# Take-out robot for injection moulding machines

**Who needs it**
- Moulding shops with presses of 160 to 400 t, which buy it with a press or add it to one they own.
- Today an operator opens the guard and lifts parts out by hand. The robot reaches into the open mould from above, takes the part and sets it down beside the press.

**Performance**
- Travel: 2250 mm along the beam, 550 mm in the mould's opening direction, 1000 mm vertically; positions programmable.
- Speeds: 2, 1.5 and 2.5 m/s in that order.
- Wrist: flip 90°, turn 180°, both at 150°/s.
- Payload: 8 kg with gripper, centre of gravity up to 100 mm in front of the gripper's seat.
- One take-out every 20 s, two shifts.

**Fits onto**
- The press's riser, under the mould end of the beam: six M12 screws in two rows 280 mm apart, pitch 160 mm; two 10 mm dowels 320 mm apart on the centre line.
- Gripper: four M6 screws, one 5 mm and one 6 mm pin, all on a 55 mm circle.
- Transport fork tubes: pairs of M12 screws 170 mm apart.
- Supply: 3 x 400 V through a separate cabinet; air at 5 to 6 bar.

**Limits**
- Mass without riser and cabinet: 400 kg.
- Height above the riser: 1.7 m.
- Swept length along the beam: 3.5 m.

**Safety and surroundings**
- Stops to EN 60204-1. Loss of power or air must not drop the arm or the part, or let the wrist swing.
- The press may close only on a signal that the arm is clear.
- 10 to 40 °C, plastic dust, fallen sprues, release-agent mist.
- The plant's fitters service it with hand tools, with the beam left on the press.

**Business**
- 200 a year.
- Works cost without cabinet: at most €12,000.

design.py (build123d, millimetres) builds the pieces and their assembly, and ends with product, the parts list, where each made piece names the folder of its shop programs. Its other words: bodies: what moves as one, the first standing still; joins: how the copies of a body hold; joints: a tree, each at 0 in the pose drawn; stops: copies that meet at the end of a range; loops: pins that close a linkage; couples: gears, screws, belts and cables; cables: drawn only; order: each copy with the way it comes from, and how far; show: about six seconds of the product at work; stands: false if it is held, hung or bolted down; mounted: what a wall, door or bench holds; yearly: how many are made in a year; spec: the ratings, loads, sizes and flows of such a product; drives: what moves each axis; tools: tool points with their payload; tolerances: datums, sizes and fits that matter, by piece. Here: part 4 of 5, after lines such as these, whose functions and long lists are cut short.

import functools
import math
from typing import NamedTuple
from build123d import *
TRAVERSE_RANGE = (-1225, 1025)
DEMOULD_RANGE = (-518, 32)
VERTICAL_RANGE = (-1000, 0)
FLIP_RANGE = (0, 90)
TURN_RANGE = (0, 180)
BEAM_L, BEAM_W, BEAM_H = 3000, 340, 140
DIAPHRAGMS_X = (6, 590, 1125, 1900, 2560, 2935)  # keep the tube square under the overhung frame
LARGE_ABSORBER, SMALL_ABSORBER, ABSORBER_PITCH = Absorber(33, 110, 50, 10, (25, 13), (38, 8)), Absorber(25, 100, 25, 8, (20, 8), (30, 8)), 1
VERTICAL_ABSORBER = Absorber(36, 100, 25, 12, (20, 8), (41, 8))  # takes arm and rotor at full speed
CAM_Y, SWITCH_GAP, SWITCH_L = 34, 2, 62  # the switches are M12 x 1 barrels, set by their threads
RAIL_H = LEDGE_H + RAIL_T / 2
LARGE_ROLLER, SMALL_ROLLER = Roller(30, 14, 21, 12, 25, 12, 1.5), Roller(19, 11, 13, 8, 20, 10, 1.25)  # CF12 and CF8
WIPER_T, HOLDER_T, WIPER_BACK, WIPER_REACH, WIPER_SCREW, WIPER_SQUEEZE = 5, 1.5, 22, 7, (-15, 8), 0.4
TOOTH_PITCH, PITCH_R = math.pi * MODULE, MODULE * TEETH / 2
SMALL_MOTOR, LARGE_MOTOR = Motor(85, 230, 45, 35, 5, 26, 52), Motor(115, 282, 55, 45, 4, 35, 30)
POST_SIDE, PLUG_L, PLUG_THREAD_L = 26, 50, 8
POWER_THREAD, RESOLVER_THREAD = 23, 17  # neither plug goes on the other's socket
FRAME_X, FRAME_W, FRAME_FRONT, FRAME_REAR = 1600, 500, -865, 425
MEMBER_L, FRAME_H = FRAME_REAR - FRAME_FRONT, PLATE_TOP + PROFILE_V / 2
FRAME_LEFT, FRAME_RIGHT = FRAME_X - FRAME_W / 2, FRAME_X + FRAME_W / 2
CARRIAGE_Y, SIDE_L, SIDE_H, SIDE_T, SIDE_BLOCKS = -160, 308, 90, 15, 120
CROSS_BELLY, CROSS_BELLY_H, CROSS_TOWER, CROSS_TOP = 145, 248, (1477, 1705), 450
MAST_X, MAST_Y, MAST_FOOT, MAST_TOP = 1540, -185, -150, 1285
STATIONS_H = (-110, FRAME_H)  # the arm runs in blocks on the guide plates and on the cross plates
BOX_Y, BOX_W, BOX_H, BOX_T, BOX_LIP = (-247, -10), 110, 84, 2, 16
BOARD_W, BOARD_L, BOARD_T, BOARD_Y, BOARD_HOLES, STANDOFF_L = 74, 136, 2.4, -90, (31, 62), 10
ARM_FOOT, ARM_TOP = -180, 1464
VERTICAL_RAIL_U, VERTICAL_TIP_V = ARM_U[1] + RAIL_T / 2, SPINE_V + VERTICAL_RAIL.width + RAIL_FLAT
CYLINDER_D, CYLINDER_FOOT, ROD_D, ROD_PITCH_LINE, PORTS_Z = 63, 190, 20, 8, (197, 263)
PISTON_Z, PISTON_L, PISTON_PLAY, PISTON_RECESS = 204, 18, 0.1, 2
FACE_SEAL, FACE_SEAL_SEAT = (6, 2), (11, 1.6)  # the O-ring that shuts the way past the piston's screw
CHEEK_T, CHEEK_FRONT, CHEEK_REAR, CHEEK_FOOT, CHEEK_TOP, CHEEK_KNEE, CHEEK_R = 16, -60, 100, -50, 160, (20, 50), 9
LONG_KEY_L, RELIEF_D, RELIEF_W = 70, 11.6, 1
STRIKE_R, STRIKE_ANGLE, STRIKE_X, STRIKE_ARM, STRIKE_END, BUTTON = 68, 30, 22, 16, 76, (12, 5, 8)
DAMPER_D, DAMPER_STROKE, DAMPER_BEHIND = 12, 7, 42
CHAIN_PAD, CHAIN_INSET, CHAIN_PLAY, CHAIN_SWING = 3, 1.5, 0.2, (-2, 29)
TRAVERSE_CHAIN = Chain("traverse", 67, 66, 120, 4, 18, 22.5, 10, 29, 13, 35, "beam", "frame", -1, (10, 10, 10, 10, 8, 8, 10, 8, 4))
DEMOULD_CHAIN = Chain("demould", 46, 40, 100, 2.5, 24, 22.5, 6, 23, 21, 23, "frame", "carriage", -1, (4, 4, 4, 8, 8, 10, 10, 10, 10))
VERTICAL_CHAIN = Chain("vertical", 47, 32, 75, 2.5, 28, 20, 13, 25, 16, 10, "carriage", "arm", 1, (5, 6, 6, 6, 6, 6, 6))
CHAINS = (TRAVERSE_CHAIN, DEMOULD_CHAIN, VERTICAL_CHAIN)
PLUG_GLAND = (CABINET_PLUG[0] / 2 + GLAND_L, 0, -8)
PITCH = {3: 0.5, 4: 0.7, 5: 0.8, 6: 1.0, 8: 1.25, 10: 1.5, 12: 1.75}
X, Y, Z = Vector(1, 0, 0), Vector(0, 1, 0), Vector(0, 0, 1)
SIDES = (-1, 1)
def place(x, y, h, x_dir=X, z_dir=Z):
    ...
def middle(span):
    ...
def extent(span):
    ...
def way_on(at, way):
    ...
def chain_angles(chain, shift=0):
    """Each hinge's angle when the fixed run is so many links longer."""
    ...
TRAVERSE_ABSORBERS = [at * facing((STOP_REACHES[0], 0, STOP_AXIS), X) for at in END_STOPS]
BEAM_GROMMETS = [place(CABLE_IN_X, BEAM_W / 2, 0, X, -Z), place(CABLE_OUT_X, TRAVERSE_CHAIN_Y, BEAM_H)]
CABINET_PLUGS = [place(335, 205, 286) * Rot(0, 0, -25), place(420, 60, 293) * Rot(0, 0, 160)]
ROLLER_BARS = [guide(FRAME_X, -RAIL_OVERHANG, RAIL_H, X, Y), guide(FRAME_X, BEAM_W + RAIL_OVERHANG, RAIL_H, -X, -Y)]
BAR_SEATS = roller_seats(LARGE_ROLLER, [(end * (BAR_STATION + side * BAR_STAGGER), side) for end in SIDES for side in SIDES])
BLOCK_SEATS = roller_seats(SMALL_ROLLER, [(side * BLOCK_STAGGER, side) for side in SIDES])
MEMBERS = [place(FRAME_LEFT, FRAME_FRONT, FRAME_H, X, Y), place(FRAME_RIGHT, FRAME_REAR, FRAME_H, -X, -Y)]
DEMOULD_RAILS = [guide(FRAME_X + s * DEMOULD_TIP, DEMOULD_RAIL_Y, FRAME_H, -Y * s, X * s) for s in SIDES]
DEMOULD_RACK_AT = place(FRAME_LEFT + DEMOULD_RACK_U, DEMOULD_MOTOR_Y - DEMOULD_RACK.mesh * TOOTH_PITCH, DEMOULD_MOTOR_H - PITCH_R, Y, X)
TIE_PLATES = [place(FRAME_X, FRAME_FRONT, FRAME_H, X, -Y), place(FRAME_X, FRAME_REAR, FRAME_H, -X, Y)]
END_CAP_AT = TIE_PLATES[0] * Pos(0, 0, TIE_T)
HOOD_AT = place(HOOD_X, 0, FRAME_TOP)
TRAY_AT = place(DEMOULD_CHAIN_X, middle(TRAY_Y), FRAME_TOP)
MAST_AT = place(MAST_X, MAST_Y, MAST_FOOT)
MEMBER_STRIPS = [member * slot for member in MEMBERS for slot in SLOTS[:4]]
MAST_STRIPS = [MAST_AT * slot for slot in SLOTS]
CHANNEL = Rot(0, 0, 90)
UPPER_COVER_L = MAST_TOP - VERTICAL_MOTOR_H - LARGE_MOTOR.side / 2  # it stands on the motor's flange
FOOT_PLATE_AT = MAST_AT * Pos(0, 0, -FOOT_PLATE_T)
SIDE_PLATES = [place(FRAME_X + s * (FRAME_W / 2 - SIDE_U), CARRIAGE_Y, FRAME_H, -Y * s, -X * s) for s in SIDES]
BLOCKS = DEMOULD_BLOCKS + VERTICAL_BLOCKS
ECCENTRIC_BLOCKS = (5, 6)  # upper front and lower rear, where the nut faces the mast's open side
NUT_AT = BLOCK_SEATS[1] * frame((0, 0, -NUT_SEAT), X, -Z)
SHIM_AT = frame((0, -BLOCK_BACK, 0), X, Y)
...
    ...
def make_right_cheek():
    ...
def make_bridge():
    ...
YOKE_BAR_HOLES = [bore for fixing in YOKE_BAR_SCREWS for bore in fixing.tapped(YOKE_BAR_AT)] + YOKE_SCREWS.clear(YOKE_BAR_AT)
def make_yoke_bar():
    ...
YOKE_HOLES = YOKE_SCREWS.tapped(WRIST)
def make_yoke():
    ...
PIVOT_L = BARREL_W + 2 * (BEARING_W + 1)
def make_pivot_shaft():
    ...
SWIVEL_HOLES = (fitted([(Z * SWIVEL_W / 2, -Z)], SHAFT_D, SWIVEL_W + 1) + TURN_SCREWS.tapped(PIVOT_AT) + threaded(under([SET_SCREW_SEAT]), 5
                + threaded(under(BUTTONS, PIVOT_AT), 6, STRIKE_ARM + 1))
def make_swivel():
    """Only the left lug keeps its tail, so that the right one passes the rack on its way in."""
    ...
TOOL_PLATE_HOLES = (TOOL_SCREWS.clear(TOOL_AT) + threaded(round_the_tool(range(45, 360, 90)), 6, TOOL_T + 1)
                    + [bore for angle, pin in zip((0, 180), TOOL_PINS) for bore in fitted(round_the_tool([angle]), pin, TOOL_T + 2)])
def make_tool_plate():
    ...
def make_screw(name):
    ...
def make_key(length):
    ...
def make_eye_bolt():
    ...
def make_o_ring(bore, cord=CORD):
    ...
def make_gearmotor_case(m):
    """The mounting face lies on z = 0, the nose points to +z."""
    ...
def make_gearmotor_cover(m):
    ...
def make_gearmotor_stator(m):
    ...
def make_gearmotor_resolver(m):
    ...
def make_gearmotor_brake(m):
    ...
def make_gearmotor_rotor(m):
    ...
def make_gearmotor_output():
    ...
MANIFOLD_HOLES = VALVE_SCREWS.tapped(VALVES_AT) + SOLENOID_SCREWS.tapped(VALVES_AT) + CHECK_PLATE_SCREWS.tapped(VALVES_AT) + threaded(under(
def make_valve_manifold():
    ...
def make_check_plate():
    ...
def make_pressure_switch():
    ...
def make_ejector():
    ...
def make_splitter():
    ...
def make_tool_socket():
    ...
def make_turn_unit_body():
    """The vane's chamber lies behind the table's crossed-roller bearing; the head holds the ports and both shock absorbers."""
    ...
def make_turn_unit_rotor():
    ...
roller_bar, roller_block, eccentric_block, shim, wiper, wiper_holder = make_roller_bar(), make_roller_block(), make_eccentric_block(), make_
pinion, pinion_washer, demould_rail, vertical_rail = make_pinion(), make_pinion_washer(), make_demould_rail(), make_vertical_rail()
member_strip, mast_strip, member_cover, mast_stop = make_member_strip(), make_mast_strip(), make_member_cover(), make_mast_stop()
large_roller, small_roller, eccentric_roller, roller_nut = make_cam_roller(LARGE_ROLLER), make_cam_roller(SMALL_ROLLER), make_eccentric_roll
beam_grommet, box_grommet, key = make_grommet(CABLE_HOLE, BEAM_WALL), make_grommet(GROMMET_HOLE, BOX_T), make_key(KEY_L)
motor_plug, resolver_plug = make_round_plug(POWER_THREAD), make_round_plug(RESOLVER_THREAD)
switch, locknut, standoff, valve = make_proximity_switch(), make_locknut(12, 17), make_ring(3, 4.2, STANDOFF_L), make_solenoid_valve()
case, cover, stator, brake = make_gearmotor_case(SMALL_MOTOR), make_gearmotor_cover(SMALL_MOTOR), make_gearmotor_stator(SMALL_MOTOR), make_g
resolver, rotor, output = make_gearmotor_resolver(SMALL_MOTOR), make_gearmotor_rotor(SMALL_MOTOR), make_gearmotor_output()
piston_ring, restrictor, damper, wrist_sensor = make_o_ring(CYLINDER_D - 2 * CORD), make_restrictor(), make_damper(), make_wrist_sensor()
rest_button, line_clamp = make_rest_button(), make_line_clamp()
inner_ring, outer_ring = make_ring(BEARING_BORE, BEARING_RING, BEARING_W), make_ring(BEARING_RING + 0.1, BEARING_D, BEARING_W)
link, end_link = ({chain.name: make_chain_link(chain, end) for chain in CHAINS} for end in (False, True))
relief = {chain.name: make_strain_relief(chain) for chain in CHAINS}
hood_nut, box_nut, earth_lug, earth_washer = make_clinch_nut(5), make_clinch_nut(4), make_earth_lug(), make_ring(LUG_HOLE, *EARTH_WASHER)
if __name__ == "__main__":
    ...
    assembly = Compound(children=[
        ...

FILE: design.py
        *[at * Pos(0, 0, WIPER_T) * wiper_holder for at in WIPERS],  # Wiper holder
        MEMBERS[0] * make_left_member(),  # Left member-1
        MEMBERS[1] * make_right_member(),  # Right member-1
        *[at * member_strip for at in MEMBER_STRIPS],  # Member strip
        *[at * CHANNEL * member_cover for at in MEMBERS],  # Member cover
        *[at * demould_rail for at in DEMOULD_RAILS],  # Demould rail
        DEMOULD_RACK_AT * make_demould_rack(),  # Demould rack-1
        TIE_PLATES[0] * make_front_tie_plate(),  # Front tie plate-1
        TIE_PLATES[1] * make_rear_tie_plate(),  # Rear tie plate-1
        END_CAP_AT * make_end_cap(),  # End cap-1
        HOOD_AT * make_hood(),  # Hood-1
        *[at * hood_nut for at in HOOD_NUTS],  # Hood nut
        TRAY_AT * make_tray(),  # Tray-1
        *[at * switch for at in SWITCHES],  # Proximity switch
        *[at * locknut for at in SWITCH_SEATS],  # Locknut

        *[at * case for at in MOTORS[:2]],  # Gearmotor case
        *[at * cover for at in MOTORS[:2]],  # Gearmotor cover
        *[at * stator for at in MOTORS[:2]],  # Gearmotor stator
        *[at * resolver for at in MOTORS[:2]],  # Gearmotor resolver
        *[at * brake for at in MOTORS[:2]],  # Gearmotor brake
        *[at * rotor for at in MOTORS[:2]],  # Gearmotor rotor
        *[at * output for at in MOTORS[:2]],  # Gearmotor output
        MOTORS[2] * make_gearmotor_case(LARGE_MOTOR),  # Brake gearmotor case-1
        MOTORS[2] * make_gearmotor_cover(LARGE_MOTOR),  # Brake gearmotor cover-1
        MOTORS[2] * make_gearmotor_stator(LARGE_MOTOR),  # Brake gearmotor stator-1
        MOTORS[2] * make_gearmotor_resolver(LARGE_MOTOR),  # Brake gearmotor resolver-1
        MOTORS[2] * make_gearmotor_brake(LARGE_MOTOR),  # Brake gearmotor brake-1
        MOTORS[2] * make_gearmotor_rotor(LARGE_MOTOR),  # Brake gearmotor rotor-1
        MOTORS[2] * make_gearmotor_output(),  # Brake gearmotor output-1
        *[at * motor_plug for at in MOTOR_PLUGS],  # Motor plug
        *[at * resolver_plug for at in RESOLVER_PLUGS],  # Resolver plug
        *[at * Pos(0, 0, KEY_Z) * KEY_SEAT * key for at in MOTORS],  # Key
        *[at * pinion for at in PINIONS],  # Pinion
        *[at * pinion_washer for at in WASHERS],  # Pinion washer
        GUARDS[0] * make_traverse_guard(),  # Traverse guard-1
        GUARDS[1] * make_demould_guard(),  # Demould guard-1

        SIDE_PLATES[0] * make_left_side_plate(),  # Left side plate-1
        SIDE_PLATES[1] * make_right_side_plate(),  # Right side plate-1
        *[BLOCKS[k] * roller_block for k in PLAIN_BLOCKS],  # Roller block
        *[BLOCKS[k] * eccentric_block for k in ECCENTRIC_BLOCKS],  # Eccentric block
        *[BLOCKS[k] * SHIM_AT * shim for k in ECCENTRIC_BLOCKS],  # Shim
        *[BLOCKS[k] * BLOCK_SEATS[i] * small_roller for k, i in PLAIN_ROLLERS],  # Small roller
        *[BLOCKS[k] * BLOCK_SEATS[1] * eccentric_roller for k in ECCENTRIC_BLOCKS],  # Eccentric roller
        *[BLOCKS[k] * NUT_AT * roller_nut for k in ECCENTRIC_BLOCKS],  # Roller nut
        FRONT_CROSS_AT * make_front_cross_plate(),  # Front cross plate-1
        REAR_CROSS_AT * make_rear_cross_plate(),  # Rear cross plate-1
        MOTORS[1] * make_motor_plate(),  # Motor plate-1
        MAST_AT * make_mast(),  # Mast-1
        *[at * mast_strip for at in MAST_STRIPS],  # Mast strip
        MAST_AT * Pos(0, 0, MAST_TOP - MAST_FOOT - UPPER_COVER_L) * CHANNEL * make_upper_mast_cover(),  # Upper mast cover-1
        MAST_AT * CHANNEL * make_lower_mast_cover(),  # Lower mast cover-1
        EYE_AT * make_eye_bolt(),  # Eye bolt-1
        FOOT_PLATE_AT * make_foot_plate(),  # Foot plate-1
        GUIDE_PLATES[0] * make_front_guide_plate(),  # Front guide plate-1
        GUIDE_PLATES[1] * make_rear_guide_plate(),  # Rear guide plate-1
        *[at * mast_stop for at in MAST_STOPS],  # Mast stop
        SWITCH_PLATE_AT * make_switch_plate(),  # Switch plate-1
        BRACKET_AT * make_valve_bracket(),  # Valve bracket-1
        VALVES_AT * make_valve_manifold(),  # Valve manifold-1
        CHECK_PLATE_AT * make_check_plate(),  # Check plate-1
        *[at * valve for at in SOLENOID_VALVES[:2]],  # Solenoid valve
        SOLENOID_VALVES[2] * valve,  # Turn valve-1
        SOLENOID_VALVES[3] * valve,  # Flip valve-1
        VALVES_AT * BOSSES[0] * make_pressure_switch(),  # Pressure switch-1
        EJECTOR_AT * make_ejector(),  # Ejector-1
        BOX_AT * make_junction_box(),  # Junction box-1
        *[at * box_nut for at in BOX_NUTS],  # Box nut
        LID_AT * make_box_lid(),  # Box lid-1
        *[at * box_grommet for at in BOX_GROMMETS],  # Box grommet
        *[at * standoff for at in STANDOFFS],  # Standoff
        BOARD_AT * make_distribution_board(),  # Distribution board-1
        OUTRIGGER_AT * make_outrigger(),  # Outrigger-1
        CHAIN_POST_AT * make_chain_post(),  # Chain post-1

        ARM_AT * make_arm(),  # Arm-1
        ARM_CAP_AT * make_arm_cap(),  # Arm cap-1
        *[at * vertical_rail for at in VERTICAL_RAILS],  # Vertical rail
        VERTICAL_RACK_AT * make_vertical_rack(),  # Vertical rack-1
        DOG_AT * make_dog(),  # Dog-1
        DUCT_AT * make_duct(),  # Duct-1
        CHAIN_PLATE_AT * make_chain_plate(),  # Chain plate-1

        ADAPTER_AT * make_wrist_adapter(),  # Wrist adapter-1
        BARREL_AT * make_wrist_barrel(),  # Wrist barrel-1
        CYLINDER_AT * Pos(0, 0, CYLINDER_FOOT + ROD_SEAL_Z) * make_o_ring(ROD_D),  # Rod seal-1
        CYLINDER_AT * Pos(0, 0, CYLINDER_FOOT) * make_rod_bush(),  # Rod bush-1
        ROD_AT * make_rack_rod(),  # Rack rod-1
        CYLINDER_AT * Pos(0, 0, PISTON_Z) * make_piston(),  # Piston-1
        CYLINDER_AT * Pos(0, 0, ROD_END + FACE_SEAL_SEAT[1] / 2) * make_o_ring(*FACE_SEAL),  # Face seal-1
        CYLINDER_AT * Pos(0, 0, PLUG_CAP_Z) * make_cylinder_cap(),  # Cylinder cap-1
        *[CYLINDER_AT * Pos(0, 0, z) * piston_ring for z in (PISTON_Z + PISTON_L / 2, PLUG_CAP_Z + PLUG_GROOVE_Z)],  # Piston seal
        *[at * restrictor for at in RESTRICTORS],  # Restrictor
        CHEEKS[0] * make_left_cheek(),  # Left cheek-1
        CHEEKS[1] * make_right_cheek(),  # Right cheek-1
        BRIDGE_AT * make_bridge(),  # Bridge-1
        *[at * damper for at in DAMPERS],  # Damper
        *[at * wrist_sensor for at in WRIST_SENSORS],  # Wrist sensor
        YOKE_BAR_AT * make_yoke_bar(),  # Yoke bar-1
        WRIST * make_yoke(),  # Yoke-1
        *[at * line_clamp for at in CLAMPS],  # Line clamp
        *[at * inner_ring for at in BEARINGS],  # Bearing inner ring
        *[at * outer_ring for at in BEARINGS],  # Bearing outer ring
        PIVOT_AT * make_pivot_shaft(),  # Pivot shaft-1
        PIVOT_AT * KEY_SEAT * make_key(LONG_KEY_L),  # Long key-1
        PIVOT_AT * make_swivel(),  # Swivel-1
        *[at * rest_button for at in BUTTONS],  # Rest button
        PIVOT_AT * SET_SCREW_SEAT * make_screw("ISO4026 M5x10"),  # Set screw-1
        TURN_AT * make_turn_unit_body(),  # Turn unit body-1
        TURN_AT * make_turn_unit_rotor(),  # Turn unit rotor-1
        TOOL_AT * make_tool_plate(),  # Tool plate-1
        SPLITTER_AT * make_splitter(),  # Sensor splitter-1
        SOCKET_AT * make_tool_socket(),  # Tool socket-1

        *[at * link["traverse"] for at in LINKS["traverse"][1:-1]],  # Traverse chain link
        *[at * end_link["traverse"] for at in END_LINKS["traverse"]],  # Traverse chain end
        *[at * relief["traverse"] for at in RELIEFS["traverse"]],  # Traverse strain relief
        *[at * link["demould"] for at in LINKS["demould"][1:-1]],  # Demould chain link
        *[at * end_link["demould"] for at in END_LINKS["demould"]],  # Demould chain end
        *[at * relief["demould"] for at in RELIEFS["demould"]],  # Demould strain relief
        *[at * link["vertical"] for at in LINKS["vertical"][1:-1]],  # Vertical chain link
        *[at * end_link["vertical"] for at in END_LINKS["vertical"]],  # Vertical chain end
        *[at * relief["vertical"] for at in RELIEFS["vertical"]],  # Vertical strain relief

        *[seat * make_screw("ISO10642 M4x12") for seat in seats_of("ISO10642 M4x12")],  # Countersunk screw M4x12
        *[seat * make_screw("ISO10642 M4x16") for seat in seats_of("ISO10642 M4x16")],  # Countersunk screw M4x16
        *[seat * make_screw("ISO10642 M5x16") for seat in seats_of("ISO10642 M5x16")],  # Countersunk screw M5x16
        *[seat * make_screw("ISO10642 M8x25") for seat in seats_of("ISO10642 M8x25")],  # Countersunk screw M8x25
        *[seat * make_screw("ISO2338 6x16") for seat in seats_of("ISO2338 6x16")],  # Dowel 6x16
        *[seat * make_screw("ISO2338 8x20") for seat in seats_of("ISO2338 8x20")],  # Dowel 8x20
        *[seat * make_screw("ISO4026 M6x8") for seat in seats_of("ISO4026 M6x8")],  # Jack screw M6x8
        *[seat * make_screw("ISO4762 M4x12") for seat in seats_of("ISO4762 M4x12")],  # Cap screw M4x12
        *[seat * make_screw("ISO4762 M4x20") for seat in seats_of("ISO4762 M4x20")],  # Cap screw M4x20
        *[seat * make_screw("ISO4762 M4x25") for seat in seats_of("ISO4762 M4x25")],  # Cap screw M4x25
        *[seat * make_screw("ISO4762 M4x30") for seat in seats_of("ISO4762 M4x30")],  # Cap screw M4x30
        *[seat * make_screw("ISO4762 M4x40") for seat in seats_of("ISO4762 M4x40")],  # Cap screw M4x40
        *[seat * make_screw("ISO4762 M5x16") for seat in seats_of("ISO4762 M5x16")],  # Cap screw M5x16
        *[seat * make_screw("ISO4762 M5x20") for seat in seats_of("ISO4762 M5x20")],  # Cap screw M5x20
        *[seat * make_screw("ISO4762 M5x30") for seat in seats_of("ISO4762 M5x30")],  # Cap screw M5x30
        *[seat * make_screw("ISO4762 M5x45") for seat in seats_of("ISO4762 M5x45")],  # Cap screw M5x45
        *[seat * make_screw("ISO4762 M5x55") for seat in seats_of("ISO4762 M5x55")],  # Cap screw M5x55
        *[seat * make_screw("ISO4762 M5x60") for seat in seats_of("ISO4762 M5x60")],  # Cap screw M5x60
        *[seat * make_screw("ISO4762 M6x12") for seat in seats_of("ISO4762 M6x12")],  # Cap screw M6x12
        *[seat * make_screw("ISO4762 M6x16") for seat in seats_of("ISO4762 M6x16")],  # Cap screw M6x16
        *[seat * make_screw("ISO4762 M6x20") for seat in seats_of("ISO4762 M6x20")],  # Cap screw M6x20
        *[seat * make_screw("ISO4762 M6x25") for seat in seats_of("ISO4762 M6x25")],  # Cap screw M6x25
        *[seat * make_screw("ISO4762 M6x35") for seat in seats_of("ISO4762 M6x35")],  # Cap screw M6x35
        *[seat * make_screw("ISO4762 M6x40") for seat in seats_of("ISO4762 M6x40")],  # Cap screw M6x40
        *[seat * make_screw("ISO4762 M8x20") for seat in seats_of("ISO4762 M8x20")],  # Cap screw M8x20
        *[seat * make_screw("ISO4762 M8x25") for seat in seats_of("ISO4762 M8x25")],  # Cap screw M8x25
        *[seat * make_screw("ISO4762 M8x30") for seat in seats_of("ISO4762 M8x30")],  # Cap screw M8x30
        *[seat * make_screw("ISO7045 M3x6") for seat in seats_of("ISO7045 M3x6")],  # Pan screw M3x6
        *[seat * make_screw("ISO7380 M4x8") for seat in seats_of("ISO7380 M4x8")],  # Button screw M4x8
        *[seat * make_screw("ISO7380 M4x12") for seat in seats_of("ISO7380 M4x12")],  # Button screw M4x12
        *[seat * make_screw("ISO7380 M4x16") for seat in seats_of("ISO7380 M4x16")],  # Button screw M4x16
        *[seat * make_screw("ISO7380 M5x10") for seat in seats_of("ISO7380 M5x10")],  # Button screw M5x10
        *[seat * make_screw("ISO7380 M5x12") for seat in seats_of("ISO7380 M5x12")],  # Button screw M5x12
        *[seat * make_screw("ISO7380 M5x16") for seat in seats_of("ISO7380 M5x16")],  # Button screw M5x16
        *[seat * make_screw("ISO7380 M6x20") for seat in seats_of("ISO7380 M6x20")],  # Button screw M6x20
    ])


# ================================================================ product
BLUE, NAVY, BLACK, DARK, PALE = "#2a6fd0 paint", "#2c4f8c paint", "#26282b paint", "#45494e paint", "#b9bec6 paint"
BRIGHT, ANODISED, STEEL = "aluminium", "#2c2e32 anodised", "bright steel"
EXTRUDED, PLATE, SHEET, SOFT_SHEET = "aluminium 6063-T6", "aluminium 6061-T6", "steel DC01", "aluminium 5052-H32"

MADE = {
    "Beam": ("structural steel S355", BLUE), "Mounting pad": ("mild steel S235", BLUE), "End cover": (SHEET, BLUE), "Near front cover": (SHEET, BLUE), "Far front cover": (SHEET, BLUE),
    "Front carrier": (EXTRUDED, BRIGHT), "Rear carrier": (EXTRUDED, BRIGHT), "Traverse rail": ("steel C45", STEEL), "Traverse rack": ("steel C45", STEEL),
    "Diaphragm": ("mild steel S235", BLUE), "Fork pad": ("mild steel S235", BLUE), "Rail seat": ("mild steel S235", STEEL), "Rack seat": ("mild steel S235", STEEL), "Stop pad": ("mild steel S235", STEEL),
    "End stop": (PLATE, BLUE), **{cam: ("mild steel S235", "zinc steel") for cam in ("Cam", "Long cam", "Short cam", "Zone cam")}, "Striker": (PLATE, BRIGHT), "Demould stop": (PLATE, BRIGHT),
    "Carriage plate": (PLATE, BRIGHT), "Roller bar": (PLATE, BRIGHT), "Wiper": ("felt", "grey felt"), "Wiper holder": (SHEET, "zinc steel"),
    "Left member": (EXTRUDED, BRIGHT), "Right member": (EXTRUDED, BRIGHT), "Member strip": ("PP", "#2c4f8c plastic"), "Member cover": (EXTRUDED, NAVY),
    "Demould rail": ("steel C45", STEEL), "Demould rack": ("steel C45", STEEL), "Front tie plate": (PLATE, BLUE), "Rear tie plate": (PLATE, BLUE),
    "End cap": (PLATE, BLUE), "Hood": (SHEET, BLUE), "Tray": (SHEET, BLACK), "Pinion": ("alloy steel 42CrMo4", STEEL),
    "Pinion washer": ("free-cutting steel 11SMnPb30", "blackened steel"), "Traverse guard": (PLATE, BRIGHT), "Demould guard": (PLATE, BRIGHT),
    "Left side plate": (PLATE, BRIGHT), "Right side plate": (PLATE, BRIGHT), "Roller block": (PLATE, BRIGHT), "Eccentric block": (PLATE, BRIGHT), "Front cross plate": (PLATE, BRIGHT),
    "Rear cross plate": (PLATE, BRIGHT), "Motor plate": (PLATE, BRIGHT), "Mast": (EXTRUDED, BRIGHT), "Mast strip": ("PP", "#3f7bd0 plastic"),
    "Upper mast cover": (EXTRUDED, NAVY), "Lower mast cover": (EXTRUDED, NAVY), "Foot plate": (SOFT_SHEET, BRIGHT), "Front guide plate": (PLATE, BRIGHT), "Rear guide plate": (PLATE, BRIGHT), "Mast stop": (PLATE, BRIGHT),
    "Switch plate": (PLATE, DARK), "Valve bracket": ("mild steel S235", BLACK), "Junction box": (SHEET, DARK), "Box lid": (SOFT_SHEET, PALE),
    "Distribution board": ("FR4", "green"), "Outrigger": ("mild steel S235", DARK), "Chain post": ("mild steel S235", DARK),
    "Arm": (EXTRUDED, BRIGHT), "Arm cap": (SOFT_SHEET, BRIGHT), "Vertical rail": ("steel C45", STEEL), "Vertical rack": ("steel C45", STEEL), "Dog": (PLATE, BRIGHT), "Duct": (EXTRUDED, BRIGHT),
    "Chain plate": (SOFT_SHEET, BRIGHT), "Wrist adapter": (PLATE, BRIGHT), "Wrist barrel": (PLATE, ANODISED), "Rod bush": ("phosphor bronze", "bronze"),
    "Rack rod": ("alloy steel 42CrMo4", "chrome"), "Piston": (PLATE, BRIGHT), "Cylinder cap": (PLATE, BRIGHT), "Left cheek": (PLATE, ANODISED),
    "Right cheek": (PLATE, ANODISED), "Bridge": (PLATE, BRIGHT), "Pivot shaft": ("alloy steel 42CrMo4", STEEL), "Swivel": (PLATE, BRIGHT), "Tool plate": (PLATE, BRIGHT),
    "Yoke bar": (PLATE, ANODISED), "Yoke": ("phosphor bronze", "bronze"), "Shim": (SHEET, "zinc steel"),
}


def thread(male, d, pitch, start, end):
    return {"male": male, "d": d, "pitch": pitch, "from": list(Vector(start)), "to": list(Vector(end))}


def stud(d, length, pitch=None, z=0):
    return [thread(True, d, pitch or PITCH[d], Z * z, Z * (z - length))]


def roller_stud(roller):
    return stud(roller.stud, roller.stud_l - roller.plain, roller.pitch, -roller.plain)


def nuts(bores):
    return [thread(False, bore.tap, bore.pitch, point, point + way * bore.thread) for bore in bores for point, way in bore.spots]


def bought(name, material, finish, grams, threads=()):
    return {"bought": name, "material": material, "finish": finish, "grams": grams, **({"threads": threads} if threads else {})}


def gearmotor(piece, name, m, grams):
    post = Vector(0, m.side / 2 + m.post, m.cover / 2 - m.length)
    sockets = [thread(True, d, 1, post + Z * s * POST_SIDE / 2, post + Z * s * (POST_SIDE / 2 + PLUG_THREAD_L)) for s, d in zip(SIDES, (POWER_THREAD, RESOLVER_THREAD))]
    looks = {"case": ("aluminium", DARK, ()), "cover": ("aluminium", "#343a46 paint", sockets), "stator": ("electrical steel and copper", "copper", ()),
             "resolver": ("steel", STEEL, ()), "brake": ("steel", "blackened steel", ()), "rotor": ("steel", STEEL, ()), "output": ("steel", STEEL, nuts(PINION_SCREWS[0].tapped(MOTORS[0])))}
    return {f"{piece} {part}": bought(name, *looks[part][:2], mass, looks[part][2]) for part, mass in grams.items()}


def absorber_parts(piece, absorber, joules, grams):
    size, (key, high) = f"M{absorber.d} x {ABSORBER_PITCH}", absorber.nut
    return {piece: bought(f"hydraulic shock absorber {size}, {absorber.stroke} mm stroke, {joules} J", "steel", "blackened steel", grams[0], stud(absorber.d, absorber.body, ABSORBER_PITCH, -absorber.reach)),
            f"{piece} nut": bought(f"locknut {size}, {key} across flats", "steel", "blackened steel", grams[1], [thread(False, absorber.d, ABSORBER_PITCH, (0, 0, 0), Z * high)])}


TURN_UNIT = "pneumatic vane rotary actuator 180 degrees, 5 Nm at 6 bar, with its table on a crossed-roller bearing for 60 Nm of tilt, two shock absorbers 3 J, restrictors and sensors"
SWITCH_UNIT = "inductive proximity switch M12 x 1, 24 V, 4 mm"
BOUGHT = {
    **gearmotor("Gearmotor", "servo motor 400 V 1 kW 2.4 Nm with resolver, 24 V spring brake 4.5 Nm and planetary reducer 5:1", SMALL_MOTOR,
                {"case": 2100, "cover": 450, "stator": 2000, "resolver": 150, "brake": 500, "rotor": 1350, "output": 600}),
    **gearmotor("Brake gearmotor", "servo motor 400 V 2 kW 4.8 Nm with resolver, 24 V spring brake 9 Nm and planetary reducer 4:1", LARGE_MOTOR,
                {"case": 3200, "cover": 800, "stator": 3900, "resolver": 150, "brake": 900, "rotor": 2300, "output": 600}),
    "Motor plug": bought("keyed circular power plug M23, 6 poles, 630 V 20 A", "zinc", "nickel", 95, [thread(False, POWER_THREAD, 1, (0, 0, 0), Z * PLUG_THREAD_L)]),
    "Resolver plug": bought("keyed circular signal plug M17, 12 poles, 60 V", "zinc", "nickel", 50, [thread(False, RESOLVER_THREAD, 1, (0, 0, 0), Z * PLUG_THREAD_L)]),
    "Cabinet plug": bought("rectangular plug with hood, size 16B, insert of 16 poles and earth, 500 V 16 A, with coding pins", "aluminium", "#9aa0aa paint", 380),
    "Signal plug": bought("rectangular plug with hood, size 16B, insert of 72 poles, 250 V 10 A, with coding pins", "aluminium", "#9aa0aa paint", 400),
    "Large roller": bought("sealed full-complement cam roller CF12, 30 x 14, stud M12 x 1.5", "bearing steel", STEEL, 95, roller_stud(LARGE_ROLLER)),
    "Small roller": bought("sealed full-complement cam roller CF8, 19 x 11, stud M8", "bearing steel", STEEL, 29, roller_stud(SMALL_ROLLER)),
    "Eccentric roller": bought("sealed full-complement cam roller CFES8, 19 x 11, stud M8, 0.25 eccentric", "bearing steel", STEEL, 29, roller_stud(SMALL_ROLLER)),
    "Roller nut": {"bought": "ISO4032 M8"},
    **absorber_parts("Large absorber", LARGE_ABSORBER, 500, (620, 25)),
    **absorber_parts("Small absorber", SMALL_ABSORBER, 220, (310, 18)),
    **absorber_parts("Vertical absorber", VERTICAL_ABSORBER, 400, (640, 27)),
    "Key": bought("parallel key DIN6885 A 5 x 5 x 20, steel C45", "steel C45", STEEL, 3.7),
    "Long key": bought("parallel key DIN6885 A 5 x 5 x 70, steel C45", "steel C45", STEEL, 13.5),
    "Eye bolt": bought("eye bolt DIN580 M10, 230 kg, steel C15E, zinc-plated", "forged steel C15E", "zinc steel", 93, stud(10, 17)),
    "Beam grommet": bought("rubber grommet for a 50 mm hole, 5 mm wall", "rubber", "black rubber", 11),
    "Box grommet": bought("rubber grommet for a 40 mm hole, 40 x 32, 2 mm panel", "rubber", "black rubber", 7),
    "Proximity switch": bought(SWITCH_UNIT, "brass", "nickel", 30, [thread(True, 12, 1, Z * 0.5, Z * (SWITCH_L - 4))]),
    "Locknut": bought("locknut M12 x 1, 17 across flats", "brass", "nickel", 4, [thread(False, 12, 1, (0, 0, 0), Z * 4)]),
    "Hood nut": {"bought": "CLINCH M5"},
    "Box nut": {"bought": "CLINCH M4"},
    "Earth lug": bought("bare ring terminal 4 mm2, M5", "copper, tinned", "tin", 1.5),
    "Earth washer": bought("serrated lock washer DIN6798 A M5, zinc-plated", "spring steel", "zinc steel", 0.3),
    "Standoff": {"bought": f"STANDOFF M3x{STANDOFF_L}"},
    "Valve manifold": bought("manifold for four valves, with push-in fittings, a port plug and silencers, 8 bar", "aluminium", BRIGHT, 900, nuts(MANIFOLD_HOLES)),
    "Solenoid valve": bought("5/2 bistable solenoid valve, two coils 24 V 1.5 W, 8 bar", "aluminium", "black plastic", 130),
    "Check plate": bought("sandwich plate for a 5/2 valve, with a pilot-operated check valve in one outlet, 8 bar", "aluminium", BRIGHT, 40),
    "Turn valve": bought("5/3 solenoid valve, closed centre, two coils 24 V 1.5 W, 8 bar", "aluminium", "black plastic", 130),
    "Flip valve": bought("5/3 solenoid valve, exhaust centre, two coils 24 V 1.5 W, 8 bar", "aluminium", "black plastic", 130),
    "Pressure switch": bought("pressure switch 24 V, 1 to 10 bar, set to 4.5, M10 x 1", "brass", "nickel", 45, stud(10, 8, 1)),
    "Ejector": bought("vacuum ejector with filter, non-return valve, air-piloted vent valve and vacuum switch 24 V, 60 l/min", "aluminium", "#8fc4e6 paint", 260),
    "Rod seal": {"bought": "ORING 20x3"},
    "Piston seal": {"bought": "ORING 57x3"},
    "Face seal": {"bought": "ORING 6x2"},
    "Restrictor": bought("one-way flow restrictor elbow M5 with pilot-operated check valve, 6 mm tube, 10 bar", "brass", "nickel", 30, stud(5, 4)),
    "Damper": bought("hydraulic shock absorber M12 x 1 with stop collar and locknut, 7 mm stroke, 10 J", "steel", STEEL, 42, stud(DAMPER_D, DAMPER_BEHIND, 1)),
    "Rest button": bought("crowned rest button 12 x 5, hardened, stud M6", "case-hardened steel", "blackened steel", 5.5, stud(6, BUTTON[2])),
    "Line clamp": bought("clamp block for two 6 mm tubes and a 4 mm lead", "PA6", "black plastic", 5),
    "Wrist sensor": bought("inductive proximity switch M8 x 1 with locknut, 24 V, 2 mm on all metals", "brass", "nickel", 14, stud(8, CHEEK_T, 1)),
    "Bearing inner ring": {"bought": "BEARING 6001"},
    "Bearing outer ring": {"bought": "BEARING 6001"},
    "Set screw": {"bought": "ISO4026 M5x10"},
    "Turn unit body": bought(TURN_UNIT, "aluminium", BRIGHT, 520),
    "Turn unit rotor": bought(TURN_UNIT, "steel", STEEL, 280, nuts(TOOL_SCREWS.tapped(TURN_AT))),
    "Sensor splitter": bought("sensor splitter 24 V, five M8 sockets: four in, one out", "PBT", "#7c808a plastic", 75),
    "Tool socket": bought("angled multi-coupling socket for the gripper: vacuum and air, 8 bar, and four contacts 24 V for two sensors", "aluminium", DARK, 90),
    **{f"{chain.name.title()} chain {part}": bought(f"cable chain {part} {chain.high} x {chain.wide}, pitch {chain.pitch}", "PA6-GF30", colour, grams)
       for chain, colour, grams in zip(CHAINS, ("#5c6068 plastic", "#383b40 plastic", "#4a4e55 plastic"), (118, 42, 35)) for part in ("link", "end")},
    **{f"{chain.name.title()} strain relief": bought(f"strain relief block for cable chain {chain.high} x {chain.wide}", "rubber", "black rubber", grams) for chain, grams in zip(CHAINS, (105, 42, 20))},

    **{fixing.piece: {"bought": fixing.screw} for fixing in FIXINGS},
}


FINE_THREADS = {name: nuts([bore for bore in holes if bore.tap and bore.pitch != PITCH.get(bore.tap)]) for name, holes in (
    ("End stop", END_STOP_HOLES), ("Demould stop", DEMOULD_STOP_HOLES), ("Carriage plate", CARRIAGE_PLATE_HOLES), ("Right side plate", RIGHT_SIDE_PLATE_HOLES), ("Front cross plate", FRONT_CROSS_PLATE_HOLES),
    ("Mast", MAST_HOLES), ("Mast stop", MAST_STOP_HOLES), ("Switch plate", SWITCH_PLATE_HOLES))}


def each(piece, first, last=None):
    return [f"{piece}-{i}" for i in range(first, (last or first) + 1)]


def one(*pieces):
    return [f"{piece}-1" for piece in pieces]


def screws(fixing, *which):
    count = len(fixing.groups[0])
    return [f"{fixing.piece}-{fixing.first + i * count + k + 1}" for i in which or range(len(fixing.groups)) for k in range(count)]


def motor_parts(i, *parts):
    return [f"Gearmotor {part}-{i + 1}" if i < 2 else f"Brake gearmotor {part}-1" for part in parts]


def motor_stators(i):
    return motor_parts(i, "case", "cover", "stator", "resolver", "brake")


def block_copy(k):
    return f"Roller block-{PLAIN_BLOCKS.index(k) + 1}" if k in PLAIN_BLOCKS else f"Eccentric block-{ECCENTRIC_BLOCKS.index(k) + 1}"


def link_copy(chain, i):
    name = f"{chain.name.title()} chain"
    return f"{name} end-{1 + bool(i)}" if i in (0, chain.links - 1) else f"{name} link-{i}"


def relief_copy(chain, end):
    return f"{chain.name.title()} strain relief-{end + 1}"


def link_body(chain, i):
    return chain.on if i == 0 else chain.to if i == chain.links - 1 else f"{chain.name} link {i}"


def hinge_name(chain, i):
    return f"{chain.name} chain {i + 1}"


# ---------------------------------------------------------------- bodies and joints
BODIES = {
    "beam": one("Beam"),
    "cabinet plug 1": one("Cabinet plug"),
    "cabinet plug 2": one("Signal plug"),
    "frame": (one("Carriage plate", "Left member", "Right member", "Demould rack", "Front tie plate", "Rear tie plate", "End cap", "Hood", "Tray", "Demould stop", "Small absorber", "Small absorber nut")
              + each("Hood nut", 1, 2) + each("Earth lug", 3, 4) + each("Earth washer", 3, 4) + each("Roller bar", 1, 2) + each("Striker", 1, 2)
              + each("Large roller", 1, 8) + each("Wiper", 1, 4) + each("Wiper holder", 1, 4) + each("Member strip", 1, 8) + each("Member cover", 1, 2) + each("Demould rail", 1, 2)
              + each("Short cam", 1, 2) + each("Proximity switch", 1, 2) + each("Locknut", 1, 2) + one("Traverse guard", "Motor plug", "Resolver plug") + motor_stators(0)),
    "carriage": (one("Left side plate", "Right side plate", "Front cross plate", "Rear cross plate", "Motor plate", "Mast", "Upper mast cover", "Lower mast cover", "Foot plate", "Eye bolt", "Switch plate",
                     "Front guide plate", "Rear guide plate", "Valve bracket", "Valve manifold", "Check plate", "Turn valve", "Flip valve", "Pressure switch", "Ejector", "Junction box", "Box lid", "Distribution board", "Outrigger", "Chain post")
                 + [block_copy(k) for k in range(8)] + each("Small roller", 1, 14) + each("Eccentric roller", 1, 2) + each("Roller nut", 1, 2) + each("Shim", 1, 2) + each("Wiper", 5, 12) + each("Wiper holder", 5, 12) + each("Mast strip", 1, 6)
                 + each("Mast stop", 1, 2) + each("Small absorber", 2) + each("Small absorber nut", 2) + each("Vertical absorber", 1, 2) + each("Vertical absorber nut", 1, 2) + each("Proximity switch", 3, 6) + each("Locknut", 3, 6) + each("Solenoid valve", 1, 2) + each("Box grommet", 1, 3)
                 + each("Standoff", 1, 4) + each("Box nut", 1, 6) + each("Earth lug", 5) + each("Earth washer", 5) + one("Demould guard") + motor_stators(1) + motor_stators(2)
                 + each("Motor plug", 2, 3) + each("Resolver plug", 2, 3)),
    "arm": (one("Arm", "Arm cap", "Dog", "Duct", "Chain plate", "Wrist adapter", "Wrist barrel", "Rod seal", "Rod bush", "Cylinder cap", "Left cheek", "Right cheek", "Sensor splitter", "Tool socket")
            + each("Vertical rail", 1, 2) + one("Vertical rack", "Cam", "Bridge", "Yoke bar", "Yoke") + each("Long cam", 3) + each("Short cam", 3) + each("Piston seal", 2) + each("Restrictor", 1, 2) + each("Damper", 1, 2)
            + each("Wrist sensor", 1, 2) + each("Line clamp", 1, 2) + each("Bearing outer ring", 1, 2)),
    "piston": one("Piston", "Rack rod", "Piston seal", "Face seal"),
    "swivel": one("Swivel", "Pivot shaft", "Long key", "Set screw", "Turn unit body") + each("Pinion", 4) + each("Bearing inner ring", 1, 2) + each("Rest button", 1, 2),
    "tool": one("Tool plate", "Turn unit rotor"),
}


def joint(name, kind, on, moves, at, axis, span=None, **words):
    return {"name": name, "type": kind, "on": on, "moves": moves, "at": list(at.position), "axis": list(axis), **({"range": list(span)} if span else {}), **words}


PISTON_STROKE = math.radians(extent(FLIP_RANGE)) * PITCH_R
JOINTS = [
    joint("traverse", "slide", "beam", "frame", place(FRAME_X, BEAM_W / 2, RAIL_H), X, TRAVERSE_RANGE),
    joint("demould", "slide", "frame", "carriage", place(FRAME_X, CARRIAGE_Y, FRAME_H), Y, DEMOULD_RANGE),
    joint("vertical", "slide", "carriage", "arm", place(MAST_X + VERTICAL_RAIL_U, MAST_Y, middle(STATIONS_H)), Z, VERTICAL_RANGE),
    joint("flip", "hinge", "arm", "swivel", WRIST, X, FLIP_RANGE),
    joint("turn", "hinge", "swivel", "tool", TOOL_AT, -Y, TURN_RANGE),
    joint("flip piston", "slide", "arm", "piston", CYLINDER_AT * Pos(0, 0, CYLINDER_FOOT), Z, (0, PISTON_STROKE)),
    # held by their cables only: coil and plugs lie on the beam for transport, and go to the cabinet before the robot moves
    *[joint(f"cabinet plug {k + 1}", "ball", "beam", f"cabinet plug {k + 1}", at * Pos(PLUG_GLAND), way_on(at, X), slack=True) for k, at in enumerate(CABINET_PLUGS)],
]
COUPLES = [{"follows": "flip", "drive": "flip piston", "ratio": 1 / math.radians(PITCH_R), "between": ["Pinion-4", "Rack rod-1"]}]
LOOPS = []

for i, (chain, on, sense) in enumerate(zip(CHAINS, ("frame", "carriage", "carriage"), (-1, 1, 1))):
    pinion_name, rotor_name, axis = f"{chain.name} pinion", f"{chain.name} rotor", way_on(MOTORS[i], Z)
    BODIES[pinion_name] = motor_parts(i, "output") + each("Pinion", i + 1) + each("Key", i + 1) + each("Pinion washer", i + 1)
    BODIES[rotor_name] = motor_parts(i, "rotor")
    JOINTS += [joint(name, "hinge", on, name, MOTORS[i], axis) for name in (pinion_name, rotor_name)]
    COUPLES += [{"follows": pinion_name, "drive": chain.name, "ratio": sense / math.radians(PITCH_R), "between": [f"Pinion-{i + 1}", f"{chain.name.title()} rack-1"]},
                {"follows": rotor_name, "drive": pinion_name, "ratio": MOTOR_SIZES[i].ratio, "between": motor_parts(i, "rotor", "output"), "unit": True}]

for chain in CHAINS:
    for end, body in enumerate((chain.on, chain.to)):
        BODIES[body].append(relief_copy(chain, end))
    for i in range(chain.links):
        BODIES.setdefault(link_body(chain, i), []).append(link_copy(chain, i))
    for i in (*range(chain.clasp), *range(chain.links - 2, chain.clasp - 1, -1)):  # each length hangs on its own end link
        at, pair, way = LINKS[chain.name][i + 1], [link_body(chain, i), link_body(chain, i + 1)], 1 if i < chain.clasp else -1
        if i == chain.clasp:
            LOOPS.append({"between": pair, "at": list(at.position), "axis": list(way_on(at, Z))})
        else:
            JOINTS.append(joint(hinge_name(chain, i), "hinge", *pair[::way], at, way_on(at, Z * way), [end - chain_angles(chain)[i] for end in CHAIN_SWING], limp=True))

for fixing in FIXINGS:
    BODIES[fixing.body] += screws(fixing)

# Dowels are m6 in H7 holes, drawn at their nominal size. Their holes are drilled and reamed through both pieces while these are bare, squared and screwed tight
# (the cheeks on a mandrel through both bearing seats); the pieces are then parted, cleared of chips and kept as a set.
REAMED_TOGETHER = [["Carriage plate", "Left member"], ["Carriage plate", "Right member"], ["Rear cross plate", "Mast"], ["Wrist barrel", "Left cheek"], ["Wrist barrel", "Right cheek"]]
# Welds on the beam: the mounting pad all round, the bars and small pads by staggered fillets, the diaphragms by plug welds through the tube's walls.
WELDED = one("Mounting pad", "Rack seat") + each("Diaphragm", 1, 6) + each("Fork pad", 1, 4) + each("Rail seat", 1, 4) + each("Stop pad", 1, 2)
JOINS = ([[copy, "Beam-1", "weld"] for copy in WELDED] + [["Rod bush-1", "Wrist barrel-1", "press"]]
         + [["Rod seal-1", "Rod bush-1", "snap"], ["Piston seal-1", "Piston-1", "snap"], ["Piston seal-2", "Cylinder cap-1", "snap"]]  # O-rings, squeezed 16% in their grooves
         + [[f"Member strip-{i + 1}", ("Left member-1", "Right member-1")[i // 4], "snap"] for i in range(8)]
         + [["Member cover-1", "Left member-1", "snap"], ["Member cover-2", "Right member-1", "snap"]]
         + [[copy, "Mast-1", "snap"] for copy in each("Mast strip", 1, 6) + one("Upper mast cover", "Lower mast cover")]
         + [[copy, "Beam-1", "snap"] for copy in each("Beam grommet", 1, 2)] + [[copy, "Junction box-1", "snap"] for copy in each("Box grommet", 1, 3)]
         + [[copy, "Junction box-1", "press"] for copy in each("Standoff", 1, 4) + each("Box nut", 1, 6)] + [[copy, "Hood-1", "press"] for copy in each("Hood nut", 1, 2)]
         + [[relief_copy(chain, end), link_copy(chain, end * (chain.links - 1)), "snap"] for chain in CHAINS for end in (0, 1)]
         + [[copy, "Carriage plate-1", "press"] for copy in screws(MEMBER_DOWELS)] + [[copy, "Rear cross plate-1", "press"] for copy in screws(MAST_DOWELS)]
         + [[copy, "Wrist barrel-1", "press"] for pins in CHEEK_PINS for copy in screws(pins)]
         + [[f"Bearing inner ring-{i}", "Pivot shaft-1", "press"] for i in (1, 2)]
         + [["Bearing outer ring-1", "Left cheek-1", "press"], ["Bearing outer ring-2", "Right cheek-1", "press"]])

# A linear axis's range ends where it touches its shock absorber; guide, rack and chain go on by the absorber's stroke.
STOPS = [{"joint": name, "at": end, "between": list(pair)} for name, span, pairs in (
    ("traverse", TRAVERSE_RANGE, (("Striker-1", "Large absorber-1"), ("Striker-2", "Large absorber-2"))),
    ("demould", DEMOULD_RANGE, (("Front tie plate-1", "Small absorber-2"), ("Motor plate-1", "Small absorber-1"))),
    ("vertical", VERTICAL_RANGE, (("Dog-1", "Vertical absorber-1"), ("Wrist adapter-1", "Vertical absorber-2"))),
    ("flip piston", (0, PISTON_STROKE), (("Rest button-1", "Damper-1"), ("Rest button-2", "Damper-2")))) for end, pair in zip(span, pairs)]

# Thrust = motor torque x ratio x 0.95 / pitch radius; the drives allow the level axes three times their rated torque, the vertical one twice.
# The brakes hold 940 N on the level axes and 1500 N on the vertical one.
# The flip: 5 and 6 bar on the piston's crown lift the tool, less a quarter for friction: 28 and 33.5 Nm. 8 kg, 100 mm off the tool's face, ask 16.5 Nm;
# 6 bar keep that load on its stop up to 2.7 g. Without air or 24 V the check valves on the cylinder's ports shut, and the tool stays where it is.
DRIVES = [
    {"joint": "traverse", "by": motor_parts(0, "case", "rotor"), "rated": 475, "peak": 1400, "speed": 2000, "brake": True},
    {"joint": "demould", "by": motor_parts(1, "case", "rotor"), "rated": 475, "peak": 1400, "speed": 1500, "brake": True},
    {"joint": "vertical", "by": motor_parts(2, "case", "rotor"), "rated": 760, "peak": 1500, "speed": 2500, "brake": True},
    {"joint": "flip piston", "by": ["Wrist barrel-1", "Piston-1"], "rated": 1170, "peak": 1400, "speed": 63},
    {"joint": "turn", "by": ["Turn unit body-1", "Turn unit rotor-1"], "rated": 4.1, "peak": 4.9, "speed": 150},
]


# ---------------------------------------------------------------- order of assembly
def put(copies, way=None, travel=0):
    return [{"put": copies, **({"from": list(way), "travel": travel} if way else {})}]


def fit(at, copies, travel, way=Z):
    """The copies come along an axis of that place."""
    return put(copies, way_on(at, way), travel)


def drive_in(fixing, *which):
    """One step for each way in which the screws point."""
    ways = {}
    for i in which or range(len(fixing.groups)):
        ways.setdefault(tuple(round(-v, 3) + 0 for v in fixing.groups[i][0][1]), []).extend(screws(fixing, i))
    return [step for way, copies in ways.items() for step in put(copies, way, fixing.length + fixing.sunk + 5)]


def group(name, *steps):
    return [{"group": name, "steps": [step for some in steps for step in some]}]


def end_link_steps(chain, end, way=Y):
    at = END_LINKS[chain.name][end]
    return (fit(at, [link_copy(chain, end * (chain.links - 1))], 2 * chain.pitch + chain.high, way) + drive_in(CHAIN_SCREWS[chain.name][end])
            + fit(at, [relief_copy(chain, end)], chain.high, Y))


def chain_steps(chain):
    """The chain is clipped in between its end links."""
    return [{"put": [link_copy(chain, i)], "in_place": "opened"} for i in range(1, chain.links - 1)]


def drive_group(i):
    at = MOTORS[i]
    return group(f"{CHAINS[i].name} drive", put(motor_stators(i) + motor_parts(i, "rotor", "output")), fit(at, each("Key", i + 1), 10, X), fit(at, each("Pinion", i + 1), 35),
                 fit(at, each("Pinion washer", i + 1), 10), drive_in(PINION_SCREWS[i]), plug_steps(i))


def plug_steps(i):
    return fit(MOTOR_PLUGS[i], each("Motor plug", i + 1), 12) + fit(RESOLVER_PLUGS[i], each("Resolver plug", i + 1), 12)


def roller_steps(piece, first, at, seats):
    return [step for k, seat in enumerate(seats) for step in fit(at * seat, each(piece, first + k), 35)]


def wiper_steps(k, fixing, i):
    return fit(WIPERS[k], each("Wiper", k + 1), 10) + fit(WIPERS[k], each("Wiper holder", k + 1), 10) + drive_in(fixing, i)


def block_group(k):
    rollers = [fit(BLOCKS[k] * BLOCK_SEATS[i], each("Small roller", n + 1), 35) for n, (block, i) in enumerate(PLAIN_ROLLERS) if block == k]
    if k in ECCENTRIC_BLOCKS:
        n = ECCENTRIC_BLOCKS.index(k) + 1
        rollers += [fit(BLOCKS[k] * BLOCK_SEATS[1], each("Eccentric roller", n), 35), fit(BLOCKS[k] * NUT_AT, each("Roller nut", n), 25)]
    return group(f"roller block {k + 1}", put([block_copy(k)]), *rollers, wiper_steps(4 + k, BLOCK_WIPER_SCREWS, k))


def shim_steps(k):
    return fit(BLOCKS[k] * SHIM_AT, each("Shim", ECCENTRIC_BLOCKS.index(k) + 1), 10) if k in ECCENTRIC_BLOCKS else []


def bar_group(k):
    return group(f"roller bar {k + 1}", put(each("Roller bar", k + 1)), roller_steps("Large roller", 4 * k + 1, ROLLER_BARS[k], BAR_SEATS),
                 *[wiper_steps(i, BAR_WIPER_SCREWS, i) for i in (2 * k, 2 * k + 1)])


def clip_steps(piece, first, places):
    return [step for k, at in enumerate(places) for step in fit(at, each(piece, first + k), 12, Y)]


def member_group(i, name, *steps):
    return group(name.lower(), put(one(name)), fit(MEMBERS[i], each("Demould rail", i + 1), 100, X), drive_in(DEMOULD_RAIL_SCREWS, i), drive_in(JACK_SCREWS, i), *steps)


def switch_steps(k):
    return fit(SWITCHES[k], each("Proximity switch", k + 1), SWITCH_L + 5) + fit(SWITCHES[k], each("Locknut", k + 1), 25)


def absorber_steps(piece, k, at, absorber):
    """It is screwed in from behind, and then locked."""
    return fit(at, each(piece, k + 1), absorber.reach + absorber.body, -Z) + fit(at, each(f"{piece} nut", k + 1), absorber.body, -Z)


def small_absorber_steps(k):
    return absorber_steps("Small absorber", k, ABSORBERS[k], SMALL_ABSORBER)


def stop_steps(k):
    return put(each("End stop", k + 1), Z, 120) + drive_in(TRAVERSE_STOP_SCREWS, k) + absorber_steps("Large absorber", k, TRAVERSE_ABSORBERS[k], LARGE_ABSORBER)

def guard_steps(k):
    return fit(GUARDS[k], one(f"{CHAINS[k].name.title()} guard"), 20) + drive_in(GUARD_SCREWS[k])


def earth_steps(k):
    return fit(EARTH_LUGS[k], each("Earth lug", k + 1), 10) + fit(EARTH_LUGS[k], each("Earth washer", k + 1), 10) + drive_in(EARTH_SCREWS[k])


def every(steps_of, *indices):
    return [step for i in indices for step in steps_of(i)]


ORDER = [step for steps in (
    # beam
    put(one("Beam")), every(lambda k: put(each("Diaphragm", k + 1), -X, DIAPHRAGMS_X[k] + 40), 2, 1, 0), every(lambda k: put(each("Diaphragm", k + 1), X, BEAM_L - DIAPHRAGMS_X[k] + 10), 3, 4, 5),
    put(one("Mounting pad") + each("Fork pad", 1, 4), -Z, 30), put(each("Rail seat", 1, 4), Z, 30), put(one("Rack seat") + each("Stop pad", 1, 2), Z, 30),
    put(one("Front carrier", "Rear carrier"), Z, 50), put(each("Traverse rail", 1, 2), Z, 30), drive_in(TRAVERSE_RAIL_SCREWS),
    put(one("Traverse rack"), Z, 30), drive_in(TRAVERSE_RACK_SCREWS),
    put(each("Long cam", 1, 2) + one("Zone cam"), Z, 30), drive_in(TRAVERSE_CAM_SCREWS), drive_in(ZONE_CAM_SCREWS),
    every(lambda k: fit(BEAM_GROMMETS[k], each("Beam grommet", k + 1), 12), 0, 1), every(earth_steps, 0, 1),
    put(one("Near front cover", "Far front cover"), -Y, 30), drive_in(FRONT_COVER_SCREWS), end_link_steps(TRAVERSE_CHAIN, 0),
    # traverse carriage with the frame, run onto the rails from the cable end
    every(bar_group, 0, 1),
    member_group(0, "Left member", put(one("Demould rack"), X, 30), drive_in(DEMOULD_RACK_SCREWS)),
    member_group(1, "Right member", put(each("Short cam", 1, 2), -X, 100), drive_in(DEMOULD_CAM_SCREWS)),
    group("frame", put(one("Carriage plate")), guard_steps(0), put(each("Striker", 1, 2), -Z, 20), drive_in(STRIKER_SCREWS),
          put(["@roller bar 1", "@roller bar 2"], -Z, 30), drive_in(BAR_FIXING), put(screws(MEMBER_DOWELS), Z, 20),
          put(["@left member", "@right member"], Z, 30), drive_in(MEMBER_SCREWS), put(one("Rear tie plate"), Y, 20), drive_in(TIE_SCREWS, 2, 3)),
    put(["@frame"], -X, FRAME_RIGHT + 20), every(stop_steps, 0, 1), put(one("Demould stop"), Z, 140), drive_in(DEMOULD_STOP_SCREWS), small_absorber_steps(0),
    put(each("End cover", 1), -X, 70), put(each("End cover", 2), X, 70), drive_in(END_COVER_SCREWS),
    every(earth_steps, 2, 3), every(switch_steps, 0, 1), every(drive_group, 0, 1, 2), put(["@traverse drive"], Z, 200), drive_in(MOTOR_SCREWS[0]),
    # wrist
    group("piston", put(one("Piston")), put(each("Piston seal", 1), Z, 20)),
    group("cylinder cap", put(one("Cylinder cap")), put(each("Piston seal", 2), -Z, 15)),
    group("pivot shaft", put(one("Pivot shaft")), put(one("Long key"), -Y, 10)),
    group("swivel", put(one("Swivel")), put(each("Pinion", 4), Y, 60), put(["@pivot shaft"], X, PIVOT_L), put(one("Set screw"), Y, 15),
          every(lambda k: fit(BUTTONS[k], each("Rest button", k + 1), 12), 0, 1),
          *[fit(BEARINGS[k], each("Bearing inner ring", k + 1) + each("Bearing outer ring", k + 1), 15) for k in (0, 1)],
          put(one("Turn unit body", "Turn unit rotor"), -Y, 20), drive_in(TURN_SCREWS), put(one("Tool plate"), -Y, 15), drive_in(TOOL_SCREWS)),
    group("bridge", put(one("Bridge")), every(lambda k: fit(DAMPERS[k], each("Damper", k + 1), DAMPER_BEHIND + 5), 0, 1)),
    group("yoke", put(one("Yoke bar")), put(one("Yoke"), -Y, 10), drive_in(YOKE_SCREWS)),
    group("rod bush", put(one("Rod bush")), put(one("Rod seal"), Z, 15)),
    group("wrist", put(one("Wrist barrel")), put(["@rod bush"], Z, BARREL_L), put(one("Rack rod"), -Z, BARREL_L),  # from below, so that its teeth never pass the seal
          put(one("Face seal"), Z, BARREL_L), put(["@piston"], Z, BARREL_L), drive_in(PISTON_SCREW), put(["@cylinder cap"], Z, 20),
          *[put(screws(pins), X * s, 15) for pins, s in zip(CHEEK_PINS, SIDES)], put(one("Right cheek"), X, 20), drive_in(CHEEK_FIXINGS[1]),
          put(["@bridge"], -Y, 110), drive_in(BRIDGE_SCREWS[1]), put(["@swivel"], -X, 110), put(["@yoke"], Y, 70), drive_in(YOKE_BAR_SCREWS[1]),
          put(one("Left cheek"), -X, 20), drive_in(CHEEK_FIXINGS[0]), drive_in(BRIDGE_SCREWS[0]), drive_in(YOKE_BAR_SCREWS[0]), put(each("Wrist sensor", 1, 2), -X, 20),
          put(each("Line clamp", 1, 2), X, 10), drive_in(CLAMP_SCREWS), put(each("Restrictor", 1, 2), Y, 10), put(one("Sensor splitter"), -X, 10), drive_in(SPLITTER_SCREWS)),
    # arm
    group("arm", put(one("Arm")), put(each("Vertical rail", 1, 2), X, 45), drive_in(VERTICAL_RAIL_SCREWS), put(one("Vertical rack"), -X, 30), drive_in(VERTICAL_RACK_SCREWS),
          put(each("Long cam", 3) + each("Short cam", 3), -Y, 15), put(one("Cam"), Y, 15), *map(drive_in, VERTICAL_CAM_SCREWS), put(one("Dog"), -X, 20), drive_in(DOG_FIXING),
          put(one("Wrist adapter"), -Z, 20), drive_in(ADAPTER_SCREWS), put(["@wrist"], -Z, 30), drive_in(BARREL_FIXING), put(one("Tool socket"), X, 20), drive_in(SOCKET_SCREWS),
          put(one("Duct"), X, 30), drive_in(DUCT_SCREWS), put(one("Chain plate"), X, 30), drive_in(CHAIN_PLATE_SCREWS)),
    # mast and demould carriage, run into the frame from the front
    every(block_group, *range(8)),
    *[group(name.lower(), put(one(name)), shim_steps(4 + 2 * k), put([f"@roller block {5 + 2 * k}"], -Y * SIDES[k], 20), drive_in(LOWER_BLOCK_SCREWS, k)) for k, name in enumerate(("Front guide plate", "Rear guide plate"))],
    group("front cross plate", put(one("Front cross plate")), shim_steps(5), put(["@roller block 6"], Y, 20), drive_in(UPPER_BLOCK_SCREWS, 0), small_absorber_steps(1)),
    group("rear cross plate", put(one("Rear cross plate")), put(["@roller block 8"], -Y, 20), drive_in(UPPER_BLOCK_SCREWS, 1)),
    *[group(name.lower(), put(one(name)), put([f"@roller block {1 + 2 * k}", f"@roller block {2 + 2 * k}"], X * SIDES[k], 20), drive_in(DEMOULD_BLOCK_SCREWS, 2 * k, 2 * k + 1))
      for k, name in enumerate(("Left side plate", "Right side plate"))],
    *[group(f"mast stop {k}", put(each("Mast stop", k)), absorber_steps("Vertical absorber", k - 1, ABSORBERS[k + 1], VERTICAL_ABSORBER)) for k in (1, 2)],
    group("carriage", put(one("Mast")), put(["@mast stop 1", "@mast stop 2"], X, 100), drive_in(MAST_STOP_SCREWS), *map(drive_in, MAST_STOP_TIES), clip_steps("Mast strip", 1, MAST_STRIPS),
          put(one("Lower mast cover"), -X, 12), put(one("Foot plate"), -Z, 40), drive_in(FOOT_PLATE_SCREWS), put(one("Eye bolt"), Z, 25), put(["@arm"], X, 120),
          put(["@front guide plate", "@rear guide plate"], Z, ARM_TOP - MAST_FOOT + 20), *map(drive_in, GUIDE_SCREWS),
          put(["@front cross plate", "@rear cross plate"], Z, ARM_TOP - CROSS_BELLY_H + 20), drive_in(MAST_DOWELS), drive_in(REAR_MAST_SCREWS), drive_in(FRONT_MAST_SCREWS),
          put(one("Arm cap"), Z, 10), drive_in(ARM_CAP_SCREWS), put(["@vertical drive"], -X, 80), drive_in(MOTOR_SCREWS[2]), put(one("Upper mast cover"), -X, 12),
          put(["@left side plate"], -X, 20), put(["@right side plate"], X, 20), drive_in(CROSS_SCREWS), put(one("Switch plate"), -Y, 10), drive_in(SWITCH_PLATE_SCREWS),
          put(each("Proximity switch", 3) + each("Proximity switch", 6), X, SWITCH_L + 5), put(each("Locknut", 3) + each("Locknut", 6), -X, 20), every(switch_steps, 3, 4)),
    put(["@carriage"], -Y, CARRIAGE_Y + SIDE_L / 2 - FRAME_FRONT + 20),
    group("demould drive on its plate", put(one("Motor plate")), guard_steps(1), put(["@demould drive"], X, 80), drive_in(MOTOR_SCREWS[1])),
    [{"put": ["@demould drive on its plate"], "path": [[26, 0, 0], [0, 0, 250]]}], drive_in(MOTOR_PLATE_SCREWS),
    put(one("Front tie plate"), -Y, 20), drive_in(TIE_SCREWS, 0, 1), put(one("End cap"), -Y, 20), drive_in(END_CAP_SCREWS),
    # the demould rails are set against the rollers now; then strips and covers shut the way to their screws
    clip_steps("Member strip", 1, MEMBER_STRIPS), clip_steps("Member cover", 1, [member * CHANNEL for member in MEMBERS]),
    # pneumatics, electrics and chains
    earth_steps(4), put(one("Tray"), Z, 40), drive_in(TRAY_SCREWS), group("hood", put(one("Hood")), put(each("Hood nut", 1, 2), -Z, 5)), put(["@hood"], Z, 40), drive_in(HOOD_SCREWS),
    put(one("Outrigger"), Z, 70), drive_in(OUTRIGGER_FIXING), put(one("Chain post"), -X, 50), drive_in(CHAIN_POST_SCREWS), put(one("Ejector"), -Y, 20), drive_in(EJECTOR_FIXING),
    group("valves", put(one("Valve bracket")), put(one("Valve manifold"), -Y, 20), drive_in(VALVE_SCREWS), put(one("Check plate"), -Y, 45),
          put(each("Solenoid valve", 1, 2) + one("Turn valve", "Flip valve"), -Y, 45), drive_in(SOLENOID_SCREWS), drive_in(CHECK_PLATE_SCREWS),
          put(one("Pressure switch"), -X, 12)),
    put(["@valves"], Z, 250), drive_in(BRACKET_FIXING),
    group("junction box", put(one("Junction box")), put(each("Standoff", 1, 4), -Z, 15), put(each("Box nut", 1, 6), -Z, 5), every(lambda k: fit(BOX_GROMMETS[k], each("Box grommet", k + 1), 10), 0, 1, 2)),
    put(["@junction box"], Z, 100), drive_in(BOX_SCREWS), put(one("Distribution board"), Z, BOX_H), drive_in(BOARD_SCREWS),
    end_link_steps(TRAVERSE_CHAIN, 1), end_link_steps(DEMOULD_CHAIN, 0), end_link_steps(DEMOULD_CHAIN, 1, -X), end_link_steps(VERTICAL_CHAIN, 0), end_link_steps(VERTICAL_CHAIN, 1),
    *[chain_steps(chain) for chain in CHAINS],
    put(one("Box lid"), Z, 60), drive_in(LID_SCREWS), drive_in(LID_EAR_FIXING), put(one("Cabinet plug", "Signal plug"), Z, 80),
) for step in steps]
